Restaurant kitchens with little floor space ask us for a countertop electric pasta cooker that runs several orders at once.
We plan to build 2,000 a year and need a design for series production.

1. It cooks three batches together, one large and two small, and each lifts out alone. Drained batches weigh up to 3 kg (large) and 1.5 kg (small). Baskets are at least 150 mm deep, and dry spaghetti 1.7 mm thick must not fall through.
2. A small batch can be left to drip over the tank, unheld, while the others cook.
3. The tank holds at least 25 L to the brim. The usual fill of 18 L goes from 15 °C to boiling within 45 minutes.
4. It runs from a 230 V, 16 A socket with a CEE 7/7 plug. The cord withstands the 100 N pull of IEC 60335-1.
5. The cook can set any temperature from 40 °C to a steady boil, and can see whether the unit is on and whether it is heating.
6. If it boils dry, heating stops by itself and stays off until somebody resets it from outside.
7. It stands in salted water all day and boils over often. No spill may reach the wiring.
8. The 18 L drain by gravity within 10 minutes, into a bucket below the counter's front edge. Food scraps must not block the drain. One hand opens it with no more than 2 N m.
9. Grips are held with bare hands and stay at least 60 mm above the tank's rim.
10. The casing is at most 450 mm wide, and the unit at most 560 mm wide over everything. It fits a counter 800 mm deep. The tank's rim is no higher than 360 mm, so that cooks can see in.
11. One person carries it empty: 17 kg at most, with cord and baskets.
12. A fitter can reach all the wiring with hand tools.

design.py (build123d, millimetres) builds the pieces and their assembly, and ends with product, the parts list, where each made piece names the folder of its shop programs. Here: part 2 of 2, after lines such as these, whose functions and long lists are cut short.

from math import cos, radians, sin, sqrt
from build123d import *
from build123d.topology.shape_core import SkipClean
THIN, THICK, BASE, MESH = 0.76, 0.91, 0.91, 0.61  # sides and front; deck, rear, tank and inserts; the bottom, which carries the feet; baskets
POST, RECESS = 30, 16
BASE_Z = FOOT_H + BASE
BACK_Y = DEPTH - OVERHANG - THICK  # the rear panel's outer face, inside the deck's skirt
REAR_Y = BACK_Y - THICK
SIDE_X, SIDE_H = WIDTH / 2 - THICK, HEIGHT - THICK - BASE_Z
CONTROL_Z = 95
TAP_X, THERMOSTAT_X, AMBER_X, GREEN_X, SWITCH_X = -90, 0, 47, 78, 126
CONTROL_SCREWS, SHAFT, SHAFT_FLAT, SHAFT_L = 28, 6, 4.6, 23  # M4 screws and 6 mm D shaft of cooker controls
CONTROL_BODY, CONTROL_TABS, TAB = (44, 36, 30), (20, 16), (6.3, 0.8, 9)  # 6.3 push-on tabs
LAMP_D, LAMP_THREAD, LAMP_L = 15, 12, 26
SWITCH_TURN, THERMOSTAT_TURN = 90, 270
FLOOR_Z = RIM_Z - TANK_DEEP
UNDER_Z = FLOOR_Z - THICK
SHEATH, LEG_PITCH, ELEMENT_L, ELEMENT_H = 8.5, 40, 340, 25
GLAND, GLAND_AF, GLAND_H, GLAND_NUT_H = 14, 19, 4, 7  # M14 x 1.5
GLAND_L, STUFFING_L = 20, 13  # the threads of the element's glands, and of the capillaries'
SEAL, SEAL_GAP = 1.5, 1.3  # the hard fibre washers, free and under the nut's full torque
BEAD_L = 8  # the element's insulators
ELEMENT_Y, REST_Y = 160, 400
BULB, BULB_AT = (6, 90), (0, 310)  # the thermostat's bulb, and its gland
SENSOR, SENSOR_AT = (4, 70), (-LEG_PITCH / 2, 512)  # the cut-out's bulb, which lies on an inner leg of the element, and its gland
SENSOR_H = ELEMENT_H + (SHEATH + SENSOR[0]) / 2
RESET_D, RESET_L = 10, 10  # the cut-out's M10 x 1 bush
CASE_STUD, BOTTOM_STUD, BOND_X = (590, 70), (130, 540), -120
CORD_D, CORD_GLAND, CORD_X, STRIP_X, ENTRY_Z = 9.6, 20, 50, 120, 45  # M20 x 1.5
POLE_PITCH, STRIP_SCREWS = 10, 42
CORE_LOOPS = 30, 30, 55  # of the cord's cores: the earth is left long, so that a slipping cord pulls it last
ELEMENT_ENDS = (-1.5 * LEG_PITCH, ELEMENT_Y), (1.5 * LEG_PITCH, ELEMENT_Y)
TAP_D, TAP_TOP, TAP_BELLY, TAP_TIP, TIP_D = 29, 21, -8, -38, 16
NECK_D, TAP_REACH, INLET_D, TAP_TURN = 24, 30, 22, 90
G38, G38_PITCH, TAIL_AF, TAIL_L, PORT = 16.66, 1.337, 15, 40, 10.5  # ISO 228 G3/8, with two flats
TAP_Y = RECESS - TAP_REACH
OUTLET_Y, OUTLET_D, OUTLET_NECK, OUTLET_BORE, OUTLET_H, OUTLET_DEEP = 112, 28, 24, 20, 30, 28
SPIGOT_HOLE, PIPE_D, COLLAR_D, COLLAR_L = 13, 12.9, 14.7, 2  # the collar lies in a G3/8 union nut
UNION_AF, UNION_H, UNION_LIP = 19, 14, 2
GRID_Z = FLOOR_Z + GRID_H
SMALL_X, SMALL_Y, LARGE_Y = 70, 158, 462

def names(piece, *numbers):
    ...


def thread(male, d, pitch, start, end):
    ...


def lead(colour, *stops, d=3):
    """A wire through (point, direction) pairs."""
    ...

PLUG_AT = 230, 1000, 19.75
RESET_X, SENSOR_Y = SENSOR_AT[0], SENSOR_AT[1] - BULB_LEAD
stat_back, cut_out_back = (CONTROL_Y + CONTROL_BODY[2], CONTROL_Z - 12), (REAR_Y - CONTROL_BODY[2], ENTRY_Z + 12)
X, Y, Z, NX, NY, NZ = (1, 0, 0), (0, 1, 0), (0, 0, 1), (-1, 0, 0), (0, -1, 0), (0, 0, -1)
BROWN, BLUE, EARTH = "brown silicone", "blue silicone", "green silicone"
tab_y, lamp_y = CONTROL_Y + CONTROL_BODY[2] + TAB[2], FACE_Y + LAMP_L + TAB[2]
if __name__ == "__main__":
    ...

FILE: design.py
    dx, dz = CONTROL_TABS[0] / 2, CONTROL_TABS[1] / 2
    live_in, neutral_in, live_out, neutral_out = [(SWITCH_X + x, tab_y, CONTROL_Z + z) for z in (-dz, dz) for x in (dx, -dx)]
    stat_in, stat_out = [(THERMOSTAT_X + x, tab_y, CONTROL_Z) for x in (dx, -dx)]
    element_live, element_neutral = [(x, y, FLOOR_Z + SEAL_GAP - GLAND_L - BEAD_L - TAB[2]) for x, y in ELEMENT_ENDS]
    element_earth = ELEMENT_ENDS[1][0] + 11 + TAB[2], ELEMENT_Y, UNDER_Z - GLAND_NUT_H - TAB[1] / 2
    cut_in, cut_out = [(RESET_X + x, cut_out_back[0] - TAB[2], ENTRY_Z) for x in (dx, -dx)]
    poles = [(REAR_Y - 7, ENTRY_Z + k * POLE_PITCH) for k in (-1, 0, 1)]
    entry = CORD_X, REAR_Y - 8, ENTRY_Z
    to_block, to_bottom, to_element = [(SIDE_X - THIN - 3 - 0.8 * k, CASE_STUD[0] + y, CASE_STUD[1] + z) for k, (y, z) in enumerate(((18, 0), (0, -18), (-18, 0)))]
    cables = [
        lead("black rubber", ((PLUG_AT[0], PLUG_AT[1] - 61.5, PLUG_AT[2]), NY), *[((x, y, CORD_D / 2), way) for x, y, way in (
            (330, 860, X), (400, 980, Y), (230, 1130, NX), (60, 960, NY), (CORD_X, 790, NY))], ((CORD_X, BACK_Y + 30, ENTRY_Z), NY), (entry, NY), d=CORD_D),
        *[lead(colour, (entry, NY), ((CORD_X + 25, REAR_Y - loop, z), X), ((STRIP_X - 9, y, z), X)) for colour, loop, (y, z) in zip((BLUE, BROWN, EARTH), CORE_LOOPS, poles)],
        lead(BLUE, ((STRIP_X + 9, *poles[0]), X), ((150, 580, 45), NY), ((150, 160, 50), NY), (neutral_in, NY)),
        lead(BROWN, ((STRIP_X + 9, *poles[1]), X), ((158, 580, 55), NY), ((160, 160, 60), NY), (live_in, NY)),
        lead(EARTH, ((STRIP_X + 9, *poles[2]), X), ((170, 625, 70), X), (to_block, NY)),
        lead(EARTH, (to_element, NY), ((175, 480, 80), NY), ((150, 220, 90), NY), (element_earth, NX)),
        lead(EARTH, (to_bottom, NZ), ((185, 530, 35), NY), ((172, 505, 28), NX), ((BOTTOM_STUD[0] + 18, BOTTOM_STUD[1], BASE_Z + 3), NX)),
        lead(BROWN, (live_out, Y), ((75, 115, 85), NX), (stat_in, NY)),
        lead(BROWN, (stat_out, Y), ((-20, 160, 55), Y), ((-10, 480, 45), Y), (cut_in, Y)),
        lead(BROWN, (cut_out, NY), ((-40, 480, 45), NY), ((-58, 200, 55), NY), (element_live, Z)),
        lead(BLUE, (element_neutral, NZ), ((85, 125, 58), NY), (neutral_out, NY)),
        lead(BROWN, (live_out, Y), ((108, 85, 100), NX), ((GREEN_X + 3, lamp_y, CONTROL_Z), NY), d=1.8),
        lead(BLUE, (neutral_out, Y), ((96, 78, 90), NX), ((GREEN_X - 3, lamp_y, CONTROL_Z), NY), d=1.8),
        lead(BROWN, (element_live, NZ), ((-10, 115, 62), X), ((AMBER_X - 3, lamp_y, CONTROL_Z), NY), d=1.8),
        lead(BLUE, (element_neutral, NZ), ((55, 120, 62), NY), ((AMBER_X + 3, lamp_y, CONTROL_Z), NY), d=1.8),
    ]

    STEEL = {"material": "stainless steel 304", "finish": "stainless steel"}
    WET = {"material": "stainless steel 316", "finish": "stainless steel"}  # what stands in salt water all day
    FIBRE = {"material": "compressed aramid fibre, bound with nitrile rubber", "finish": "green"}  # hard jointing sheet, good for 150 C in water
    BLACK = {"material": "PA6-GF30", "finish": "black plastic"}
    THERMOSTAT = "capillary thermostat with rear tabs, 30-110 C, 250 V 16 A, 6 mm D shaft, M14 stuffing gland"
    CUT_OUT = "capillary safety cut-out 140 C, manual reset, fail-safe, 250 V 16 A, M10 x 1 bush with cap, M14 stuffing gland"
    TAP = "quarter-turn drain tap for boiling water, bulkhead tail G3/8 x 40 with flats, chromed, black handle"
    ELEMENT = "tubular heating element 230 V 3200 W, water, four legs 120 x 340, M14"
    SWITCH = "rotary switch 0-1, 2-pole, 250 V 16 A, 6 mm D shaft"
    control_threads = [thread(False, 4, 0.7, [way * CONTROL_SCREWS / 2, 0, 0], [way * CONTROL_SCREWS / 2, 0, -7]) for way in (-1, 1)]
    lamp_threads = [thread(True, LAMP_THREAD, 1, [0, 0, 0], [0, 0, -LAMP_L])]
    gland_threads = [thread(True, GLAND, 1.5, [x, 0, SEAL_GAP], [x, 0, SEAL_GAP - GLAND_L]) for x, _ in ELEMENT_ENDS[::-1]]
    stuffing_threads = [thread(True, GLAND, 1.5, [0, 0, SEAL_GAP], [0, 0, SEAL_GAP - STUFFING_L])]
    large_basket = ["Large basket wall-1", "Large basket bottom-1", "Large basket rim-1", *names("Bow handle", 1, 2), *names("Round grip", 1, 2)]
    small_basket = {n: [f"{piece}-{n}" for piece in ("Small basket wall", "Small basket bottom", "Small basket rim", "Handle stay", "Cranked handle", "Flat grip")] for n in (1, 2)}

    def put(copies, way=None, travel=40):
        return {"put": [copies] if isinstance(copies, str) else copies, **({"from": list(way), "travel": travel} if way else {})}

    def from_below(copies, *last):
        """Up through the open bottom, and then to its place by the last move."""
        return {"put": [copies] if isinstance(copies, str) else copies, "path": [list(last), [0, 0, -140]]}

    def fed_up(bulb, gland_at, high, angle):
        """Up through the gland's hole, and laid over by bending its capillary."""
        return {"put": [bulb], "turn": {"at": [*gland_at, FLOOR_Z + high], "axis": X, "angle": angle}, "path": [[0, 0, -270]]}

    product = {
        "name": "Countertop pasta cooker",
        "yearly": 2000,
        "pieces": {
            **{name: {"folder": name.lower().replace(" ", "_"), **STEEL} for name in (
                "Side panel", "Front panel", "Deck", "Rear panel", "Bottom panel", "Grid", "Bridge",
                "Large basket wall", "Large basket bottom", "Large basket rim", "Bow handle", "Small basket wall", "Small basket bottom", "Small basket rim", "Handle stay", "Cranked handle")},
            **{name: {"folder": name.lower().replace(" ", "_"), **WET} for name in ("Tank", "Outlet", "Drain pipe")},
            "Element rest": {"folder": "element_rest", **WET, "set": True},
            **{name: {"folder": name.lower().replace(" ", "_"), **BLACK} for name in ("Thermostat knob", "Switch knob")},
            "Flat grip": {"folder": "flat_grip", "material": "bakelite", "finish": "black plastic"},
            "Round grip": {"folder": "round_grip", "material": "bakelite", "finish": "black plastic"},
            "Overlay": {"folder": "overlay", "material": "PET", "finish": "black plastic"},
            "Tap body": {"bought": TAP, "material": "brass", "finish": "chrome", "grams": 225, "threads": [thread(True, G38, G38_PITCH, [0, TAP_REACH, 0], [0, TAP_REACH + TAIL_L, 0])]},
            "Tap plug": {"bought": TAP, **STEEL, "grams": 55},
            "Tap handle": {"bought": TAP, **BLACK, "grams": 20},
            "Tap washer": {"bought": "toothed lock washer DIN 6798 A 17, stainless A2", **STEEL, "grams": 2},
            "Tap back nut": {"bought": "back nut G3/8, hexagon 22, 6 thick, brass", "material": "brass", "finish": "brass", "grams": 10, "threads": [thread(False, G38, G38_PITCH, [0, 0, 0], [0, 0, 6])]},
            "Union nut": {"bought": "union nut G3/8, hexagon 19, bore 13.2, stainless A4", **WET, "grams": 12, "threads": [thread(False, G38, G38_PITCH, [0, 0, COLLAR_L], [0, 0, UNION_H - UNION_LIP])]},
            "Tap seal": {"bought": "hard fibre washer for a G3/8 union, 11 x 14.5 x 1.5", **FIBRE, "grams": 0.2},
            "Knob spring": {"bought": "compression ring, spring clip for a knob's slit hub, 9.3 x 5 x 0.8, stainless 301", "material": "stainless spring steel 301", "finish": "stainless steel", "grams": 1, "flexible": True},
            "Gland seal": {"bought": "hard fibre washer 14 x 20 x 1.5", **FIBRE, "grams": 0.4},
            "Gland nut": {"bought": "ISO4035 M14x1.5", "material": "brass", "finish": "brass"},  # with this fine pitch it is sold as ISO 8675
            "Wet gland nut": {"bought": "ISO4035 M14x1.5", **WET},
            "Earth tag": {"bought": "earth tag for an M14 gland, 6.3 mm tab, tinned brass", "material": "brass", "finish": "tin", "grams": 1.9},
            "Element": {"bought": ELEMENT, **WET, "grams": 380},
            "Element glands": {"bought": ELEMENT, **WET, "grams": 45, "threads": gland_threads},
            "Element insulators": {"bought": ELEMENT, "material": "ceramic", "finish": "white", "grams": 1.6},
            "Element tabs": {"bought": ELEMENT, "material": "steel, nickel-plated", "finish": "steel", "grams": 0.7},
            "Thermostat": {"bought": THERMOSTAT, "material": "phenolic plastic", "finish": "white plastic", "grams": 65, "threads": control_threads},
            "Thermostat spindle": {"bought": THERMOSTAT, "material": "zinc steel", "finish": "zinc steel", "grams": 6},
            "Thermostat bulb": {"bought": THERMOSTAT, **WET, "grams": 12},
            "Thermostat capillary": {"bought": THERMOSTAT, **WET, "grams": 4, "flexible": True},
            "Thermostat gland": {"bought": THERMOSTAT, **WET, "grams": 28, "threads": stuffing_threads},
            "Switch": {"bought": SWITCH, "material": "phenolic plastic", "finish": "black plastic", "grams": 55, "threads": control_threads},
            "Switch spindle": {"bought": SWITCH, "material": "zinc steel", "finish": "zinc steel", "grams": 6},
            "Shaft seal": {"bought": "silicone rubber gasket 44 x 36 x 1 for a cooker control, shaft bore 5.5, two holes 4.5 at 28 mm", "material": "silicone rubber", "finish": "black rubber", "grams": 1.8},

            "Cut-out": {"bought": CUT_OUT, "material": "phenolic plastic", "finish": "white plastic", "grams": 60, "threads": [thread(True, RESET_D, 1, [0, 0, 0], [0, 0, RESET_L])]},
            "Cut-out cap": {"bought": CUT_OUT, "material": "PA6", "finish": "black plastic", "grams": 1.3, "threads": [thread(False, RESET_D, 1, [0, 0, 0], [0, 0, 8])]},
            "Cut-out bulb": {"bought": CUT_OUT, **WET, "grams": 5},
            "Cut-out capillary": {"bought": CUT_OUT, **WET, "grams": 3, "flexible": True},
            "Cut-out gland": {"bought": CUT_OUT, **WET, "grams": 28, "threads": stuffing_threads},
            "Cut-out nut": {"bought": "thin panel nut M10x1, hexagon 14, 3 thick, brass", "material": "brass", "finish": "nickel", "grams": 2.2, "threads": [thread(False, RESET_D, 1, [0, 0, 0], [0, 0, 3])]},
            "Bulb tie": {"bought": "stainless band tie 4.6 x 0.25, 316", **WET, "grams": 0.4, "flexible": True},  # its lock is left off
            "Amber lamp": {"bought": "panel indicator lamp 12 mm, neon, 230 V AC, amber", "material": "PC", "finish": "#f5a800 plastic", "grams": 5, "threads": lamp_threads},
            "Green lamp": {"bought": "panel indicator lamp 12 mm, neon, 230 V AC, green", "material": "PC", "finish": "#5fbf6a plastic", "grams": 5, "threads": lamp_threads},
            "Lamp nut": {"bought": "thin panel nut M12x1, hexagon 14, 2 thick, brass", "material": "brass", "finish": "nickel", "grams": 1, "threads": [thread(False, LAMP_THREAD, 1, [0, 0, 0], [0, 0, 2])]},
            "Terminal block": {"bought": "mains terminal block, 3 poles, 2.5 mm2, 450 V, 24 A", "material": "PA6", "finish": "white plastic", "grams": 14},
            "Cord gland": {"bought": "nylon cable gland with strain relief, M20 x 1.5, for cords of 7 to 13 mm", "material": "PA6", "finish": "black plastic", "grams": 13, "threads": [thread(True, CORD_GLAND, 1.5, [0, 0, 0], [0, 0, -8])]},
            "Cord gland nut": {"bought": "locknut M20 x 1.5, nylon", "material": "PA6", "finish": "black plastic", "grams": 2, "threads": [thread(False, CORD_GLAND, 1.5, [0, 0, 0], [0, 0, 6])]},
            "Mains plug": {"bought": "European mains plug CEE 7/7, 16 A, 1.3 m cord H07RN-F 3 x 1.5 mm2", "material": "PVC", "finish": "black plastic", "grams": 220},
            "Earth terminal": {"bought": "earth ring terminal for an M4 stud, crimped, 1.5 mm2", "material": "copper, tinned", "finish": "tin", "grams": 0.8},
            "Weld stud": {"bought": "weld stud M4 x 12, ISO 13918 PT, stainless A2", **STEEL, "grams": 1, "threads": [thread(True, 4, 0.7, [0, 0, 1], [0, 0, 12])]},
            "Small weld nut": {"bought": "hexagon weld nut DIN 929 M4, stainless A2", **STEEL, "grams": 1.6, "threads": [thread(False, 4, 0.7, [0, 0, -0.6], [0, 0, 3.5])]},
            "Weld nut": {"bought": "hexagon weld nut DIN 929 M6, stainless A2", **STEEL, "grams": 3, "threads": [thread(False, 6, 1, [0, 0, -0.6], [0, 0, 5])]},
            "Foot": {"bought": "rubber foot with stud 20 x 10, M6 x 15, 17 kg", "material": "rubber", "finish": "black rubber", "grams": 8.5, "threads": [thread(True, 6, 1, [0, 0, 0], [0, 0, 15])]},
            "Panel screw": {"bought": "ISO7045 M4x8", **STEEL},
            "Control screw": {"bought": "ISO7045 M4x8", **STEEL},
            "Block screw": {"bought": "ISO7045 M4x10", **STEEL},
            "Toothed washer": {"bought": "toothed lock washer DIN 6798 A 4.3, stainless A2", **STEEL, "grams": 0.1},
            "Nut": {"bought": "ISO4032 M4", **STEEL},
        },
        "bodies": {
            "casing": ["Deck-1"],
            "thermostat knob": ["Thermostat spindle-1", "Thermostat knob-1", "Knob spring-1"],
            "switch knob": ["Switch spindle-1", "Switch knob-1", "Knob spring-2"],
            "tap plug": ["Tap plug-1", "Tap handle-1"],
            "large basket": large_basket,
            "left basket": small_basket[1],
            "right basket": small_basket[2],
        },

        "joins": [
            # Spot welds on the laps, TIG on the seams and handles, resistance welds on rims, stays and nuts, capacitor discharge on studs
            *[[a, b, "weld"] for a in ("Deck-1", "Front panel-1", "Rear panel-1") for b in names("Side panel", 1, 2)],
            *[["Deck-1", a, "weld"] for a in ("Front panel-1", "Rear panel-1")],
            *[[f"Weld nut-{n}", f"Side panel-{(n + 1) // 2}", "weld"] for n in (1, 2, 3, 4)],
            *[[f"Small weld nut-{n}", panel, "weld"] for n, panel in enumerate((*names("Side panel", 1, 2), "Front panel-1", "Rear panel-1"), 1)],
            *[["Tank-1", a, "weld"] for a in ("Deck-1", "Outlet-1", "Element rest-1")],  # each tight all round
            ["Drain pipe-1", "Outlet-1", "weld"],
            *[[f"Weld stud-{n}", panel, "weld"] for n, panel in enumerate(("Bottom panel-1", "Side panel-2", "Rear panel-1"), 1)],
            *[[f"Large basket {a}-1", "Large basket wall-1", "weld"] for a in ("bottom", "rim")],
            *[[f"{a}-{n}", f"Small basket wall-{n}", "weld"] for a in ("Small basket bottom", "Small basket rim", "Handle stay") for n in (1, 2)],
            *[[f"Cranked handle-{n}", f"{a}-{n}", "weld"] for a in ("Small basket rim", "Handle stay") for n in (1, 2)],
            *[[a, "Large basket rim-1", "weld"] for a in names("Bow handle", 1, 2)],
            *[[f"Flat grip-{n}", f"Cranked handle-{n}", "overmould"] for n in (1, 2)],
            *[[f"Round grip-{n}", f"Bow handle-{n}", "overmould"] for n in (1, 2)],
            *[[f"{a} knob-1", f"Knob spring-{n}", "clamp"] for n, a in enumerate(("Thermostat", "Switch"), 1)],
            *[[f"{a} knob-1", f"{a} spindle-1", "press"] for a in ("Thermostat", "Switch")],
            *[[a, b, "tie"] for a in names("Bulb tie", 1, 2) for b in ("Element-1", "Cut-out bulb-1")],
            ["Overlay-1", "Front panel-1", "glue"],  # self-adhesive
            ["Grid-1", "Tank-1", "rests"],
            ["Bridge-1", "Tank-1", "rests"],
        ],
        "joints": [
            {"name": "switch", "type": "hinge", "on": "casing", "moves": "switch knob", "at": [SWITCH_X, RECESS, CONTROL_Z], "axis": Y, "range": [0, SWITCH_TURN], "holds_by": ["Switch-1", "Switch spindle-1"]},
            {"name": "thermostat", "type": "hinge", "on": "casing", "moves": "thermostat knob", "at": [THERMOSTAT_X, RECESS, CONTROL_Z], "axis": Y, "range": [0, THERMOSTAT_TURN], "holds_by": ["Thermostat-1", "Thermostat spindle-1"]},
            {"name": "tap", "type": "hinge", "on": "casing", "moves": "tap plug", "at": [TAP_X, TAP_Y, CONTROL_Z], "axis": Z, "range": [0, TAP_TURN], "holds_by": ["Tap body-1", "Tap plug-1"]},
            *[{"name": f"lift {which}", "type": "slide", "on": "casing", "moves": f"{which} basket", "at": [x, y, GRID_Z], "axis": Z, "range": [0, 200], "loose": True}
              for which, x, y in (("large", 0, LARGE_Y), ("left", -SMALL_X, SMALL_Y), ("right", SMALL_X, SMALL_Y))],
        ],
        "cables": cables,
        "order": [
            # The casing and the tank are welded up and passivated first
            put("Side panel-1"),
            {"put": [*names("Weld nut", 1, 2), "Small weld nut-1"], "path": [[0, 0, 10], [60, 0, 0]]},
            {"group": "front", "steps": [put("Front panel-1"), {"put": ["Small weld nut-3"], "path": [[0, 0, 10], [0, 60, 0]]}]},
            put("@front", X),
            {"group": "right side", "steps": [put("Side panel-2"), {"put": [*names("Weld nut", 3, 4), "Small weld nut-2"], "path": [[0, 0, 10], [-60, 0, 0]]}, put("Weld stud-2", NX)]},
            put("@right side", X),
            {"group": "rear", "steps": [put("Rear panel-1"), put("Small weld nut-4", Z), put("Weld stud-3", Y)]},
            put("@rear", Y),
            put("Deck-1", Z, 60),
            {"group": "tank", "steps": [
                put("Tank-1"),
                put("Outlet-1", NZ),
                {"group": "pipe", "steps": [put("Drain pipe-1"), put("Union nut-1", Y, 60)]},
                put("@pipe", NY),
                put("Element rest-1", Z, 230),
            ]},
            {"put": ["@tank"], "path": [[0, 0, 204], [0, 50, 0], [0, 0, 60]]},
            put("Overlay-1", NY),
            # The back nut clamps the tap to the panel; then the union nut draws the pipe onto its tail
            from_below("Tap seal-1", 0, -15, 0),
            from_below("Tap washer-1", 0, 10, 0),
            from_below("Tap back nut-1", 0, 10, 0),
            put(["Tap body-1", "Tap plug-1", "Tap handle-1"], NY, 60),
            # Each of the element's nuts is locked by a second; the earth tag lies between two, so that no seal bears on its contact
            put(names("Gland seal", 1, 2), Z, 230),
            put(["Element-1", "Element glands-1", "Element insulators-1", "Element tabs-1"], Z, 260),
            *[put(copies, NZ, 120) for copies in (names("Gland nut", 1, 2), "Earth tag-1", names("Gland nut", 3, 4))],
            # Thermostat and cut-out are sealed units, and go in whole from the dry side: bulb first, then seal and gland; the nut slips over the bulb, and the rest's finger is bent over it
            {"group": "thermostat control", "steps": [put(["Thermostat-1", "Thermostat spindle-1"]), put("Shaft seal-1", NY)]},
            from_below("@thermostat control", 0, 40, 0),
            from_below("Cut-out-1", 0, -40, 0),
            fed_up("Thermostat bulb-1", BULB_AT, ELEMENT_H, 90),
            fed_up("Cut-out bulb-1", SENSOR_AT, SENSOR_H, -90),
            put(names("Gland seal", 3, 4), NZ, 120),
            put(["Thermostat gland-1", "Cut-out gland-1"], NZ, 130),
            put(names("Wet gland nut", 1, 2), Z, 230),
            *[{"put": [f"{a} capillary-1"], "in_place": "threaded"} for a in ("Thermostat", "Cut-out")],
            *[{"put": [copy], "in_place": "tied"} for copy in names("Bulb tie", 1, 2)],
            put("Cut-out nut-1", Y),
            put("Cut-out cap-1", Y),
            {"group": "switch control", "steps": [put(["Switch-1", "Switch spindle-1"]), put("Shaft seal-2", NY)]},
            from_below("@switch control", 0, 40, 0),
            put(names("Control screw", 1, 2, 3, 4), NY),
            put(["Amber lamp-1", "Green lamp-1"], NY, 60),
            from_below(names("Lamp nut", 1, 2), 0, 40, 0),
            *[{"group": f"knob {n}", "steps": [put(f"{a} knob-1"), put(f"Knob spring-{n}", Y)]} for n, a in enumerate(("Thermostat", "Switch"), 1)],
            *[put(f"@knob {n}", NY) for n in (1, 2)],
            from_below("Terminal block-1", 0, -30, 0),
            put(["Cord gland-1", "Toothed washer-3", *names("Block screw", 1, 2)], Y),
            put("Nut-3", Y),
            put(["Cord gland nut-1", *names("Nut", 4, 5)], NY),
            put("Mains plug-1", Y),  # it comes moulded on the cord, whose other end goes through the gland
            *[from_below(copy, -45, 0, 0) for copy in (*names("Earth terminal", 2, 3, 4), "Toothed washer-2", "Nut-2")],
            {"group": "bottom", "steps": [put("Bottom panel-1"), *[put(copy, Z) for copy in ("Weld stud-1", "Earth terminal-1", "Toothed washer-1", "Nut-1")]]},
            put("@bottom", NZ),
            put(names("Panel screw", 1, 2, 3, 4) + names("Foot", 1, 2, 3, 4), NZ),
            put("Grid-1", Z, 230),
            put("Bridge-1", Z),
            {"group": "large basket", "steps": [
                put("Large basket wall-1"),
                put("Large basket bottom-1", NZ),
                put("Large basket rim-1", Z),
                *[{"group": f"bow {n}", "steps": [put(f"Bow handle-{n}"), put(f"Round grip-{n}", X)]} for n in (1, 2)],
                *[put(f"@bow {n}", Z) for n in (1, 2)],
            ]},
            *[{"group": f"small basket {n}", "steps": [
                put(f"Small basket wall-{n}"),
                put(f"Small basket bottom-{n}", NZ),
                put(f"Handle stay-{n}", Z),
                put(f"Small basket rim-{n}", Z),
                {"group": f"handle {n}", "steps": [put(f"Cranked handle-{n}"), put(f"Flat grip-{n}", Z)]},
                put(f"@handle {n}", (way, -1, 0)),
            ]} for n, way in ((1, -1), (2, 1))],
            *[put(f"@{basket}", Z, 200) for basket in ("large basket", "small basket 1", "small basket 2")],
        ],
        "show": [
            {"move": {"switch": SWITCH_TURN}, "seconds": 0.6},
            {"move": {"thermostat": THERMOSTAT_TURN}, "seconds": 1},
            {"light": True, "seconds": 0.6},
            {"move": {"lift left": 200, "lift right": 200}, "seconds": 1.2},
            {"move": {"lift left": 0, "lift right": 0, "lift large": 200}, "seconds": 1.2},
            {"move": {"lift large": 0, "thermostat": 0, "switch": 0}, "seconds": 1},
            {"move": {"tap": TAP_TURN}, "seconds": 0.8},
        ],
        "carries": [{"on": ["Tank-1"], "newtons": 330}],  # full to the brim, with the baskets
        "spec": {
            "volts": 230, "watts": 3200, "hot": {"Element-1": 120},  # the sheath under boiling water
            "flows": [{"of": "water", "bar": 0.02, "in": [TAP_X, OUTLET_Y, UNDER_Z - 3], "out": [TAP_X, TAP_Y, CONTROL_Z + TAP_TIP + 3], "open": {"tap": TAP_TURN}, "shut": {"tap": 0}, "bore": 10}],
            "loads": [{"joint": "tap", "newton_metres": 4}, {"on": "Cord gland-1", "newtons": 100, "way": Y}],  # a hand's full force against the stop; the cord's pull in IEC 60335-1
        },
    }
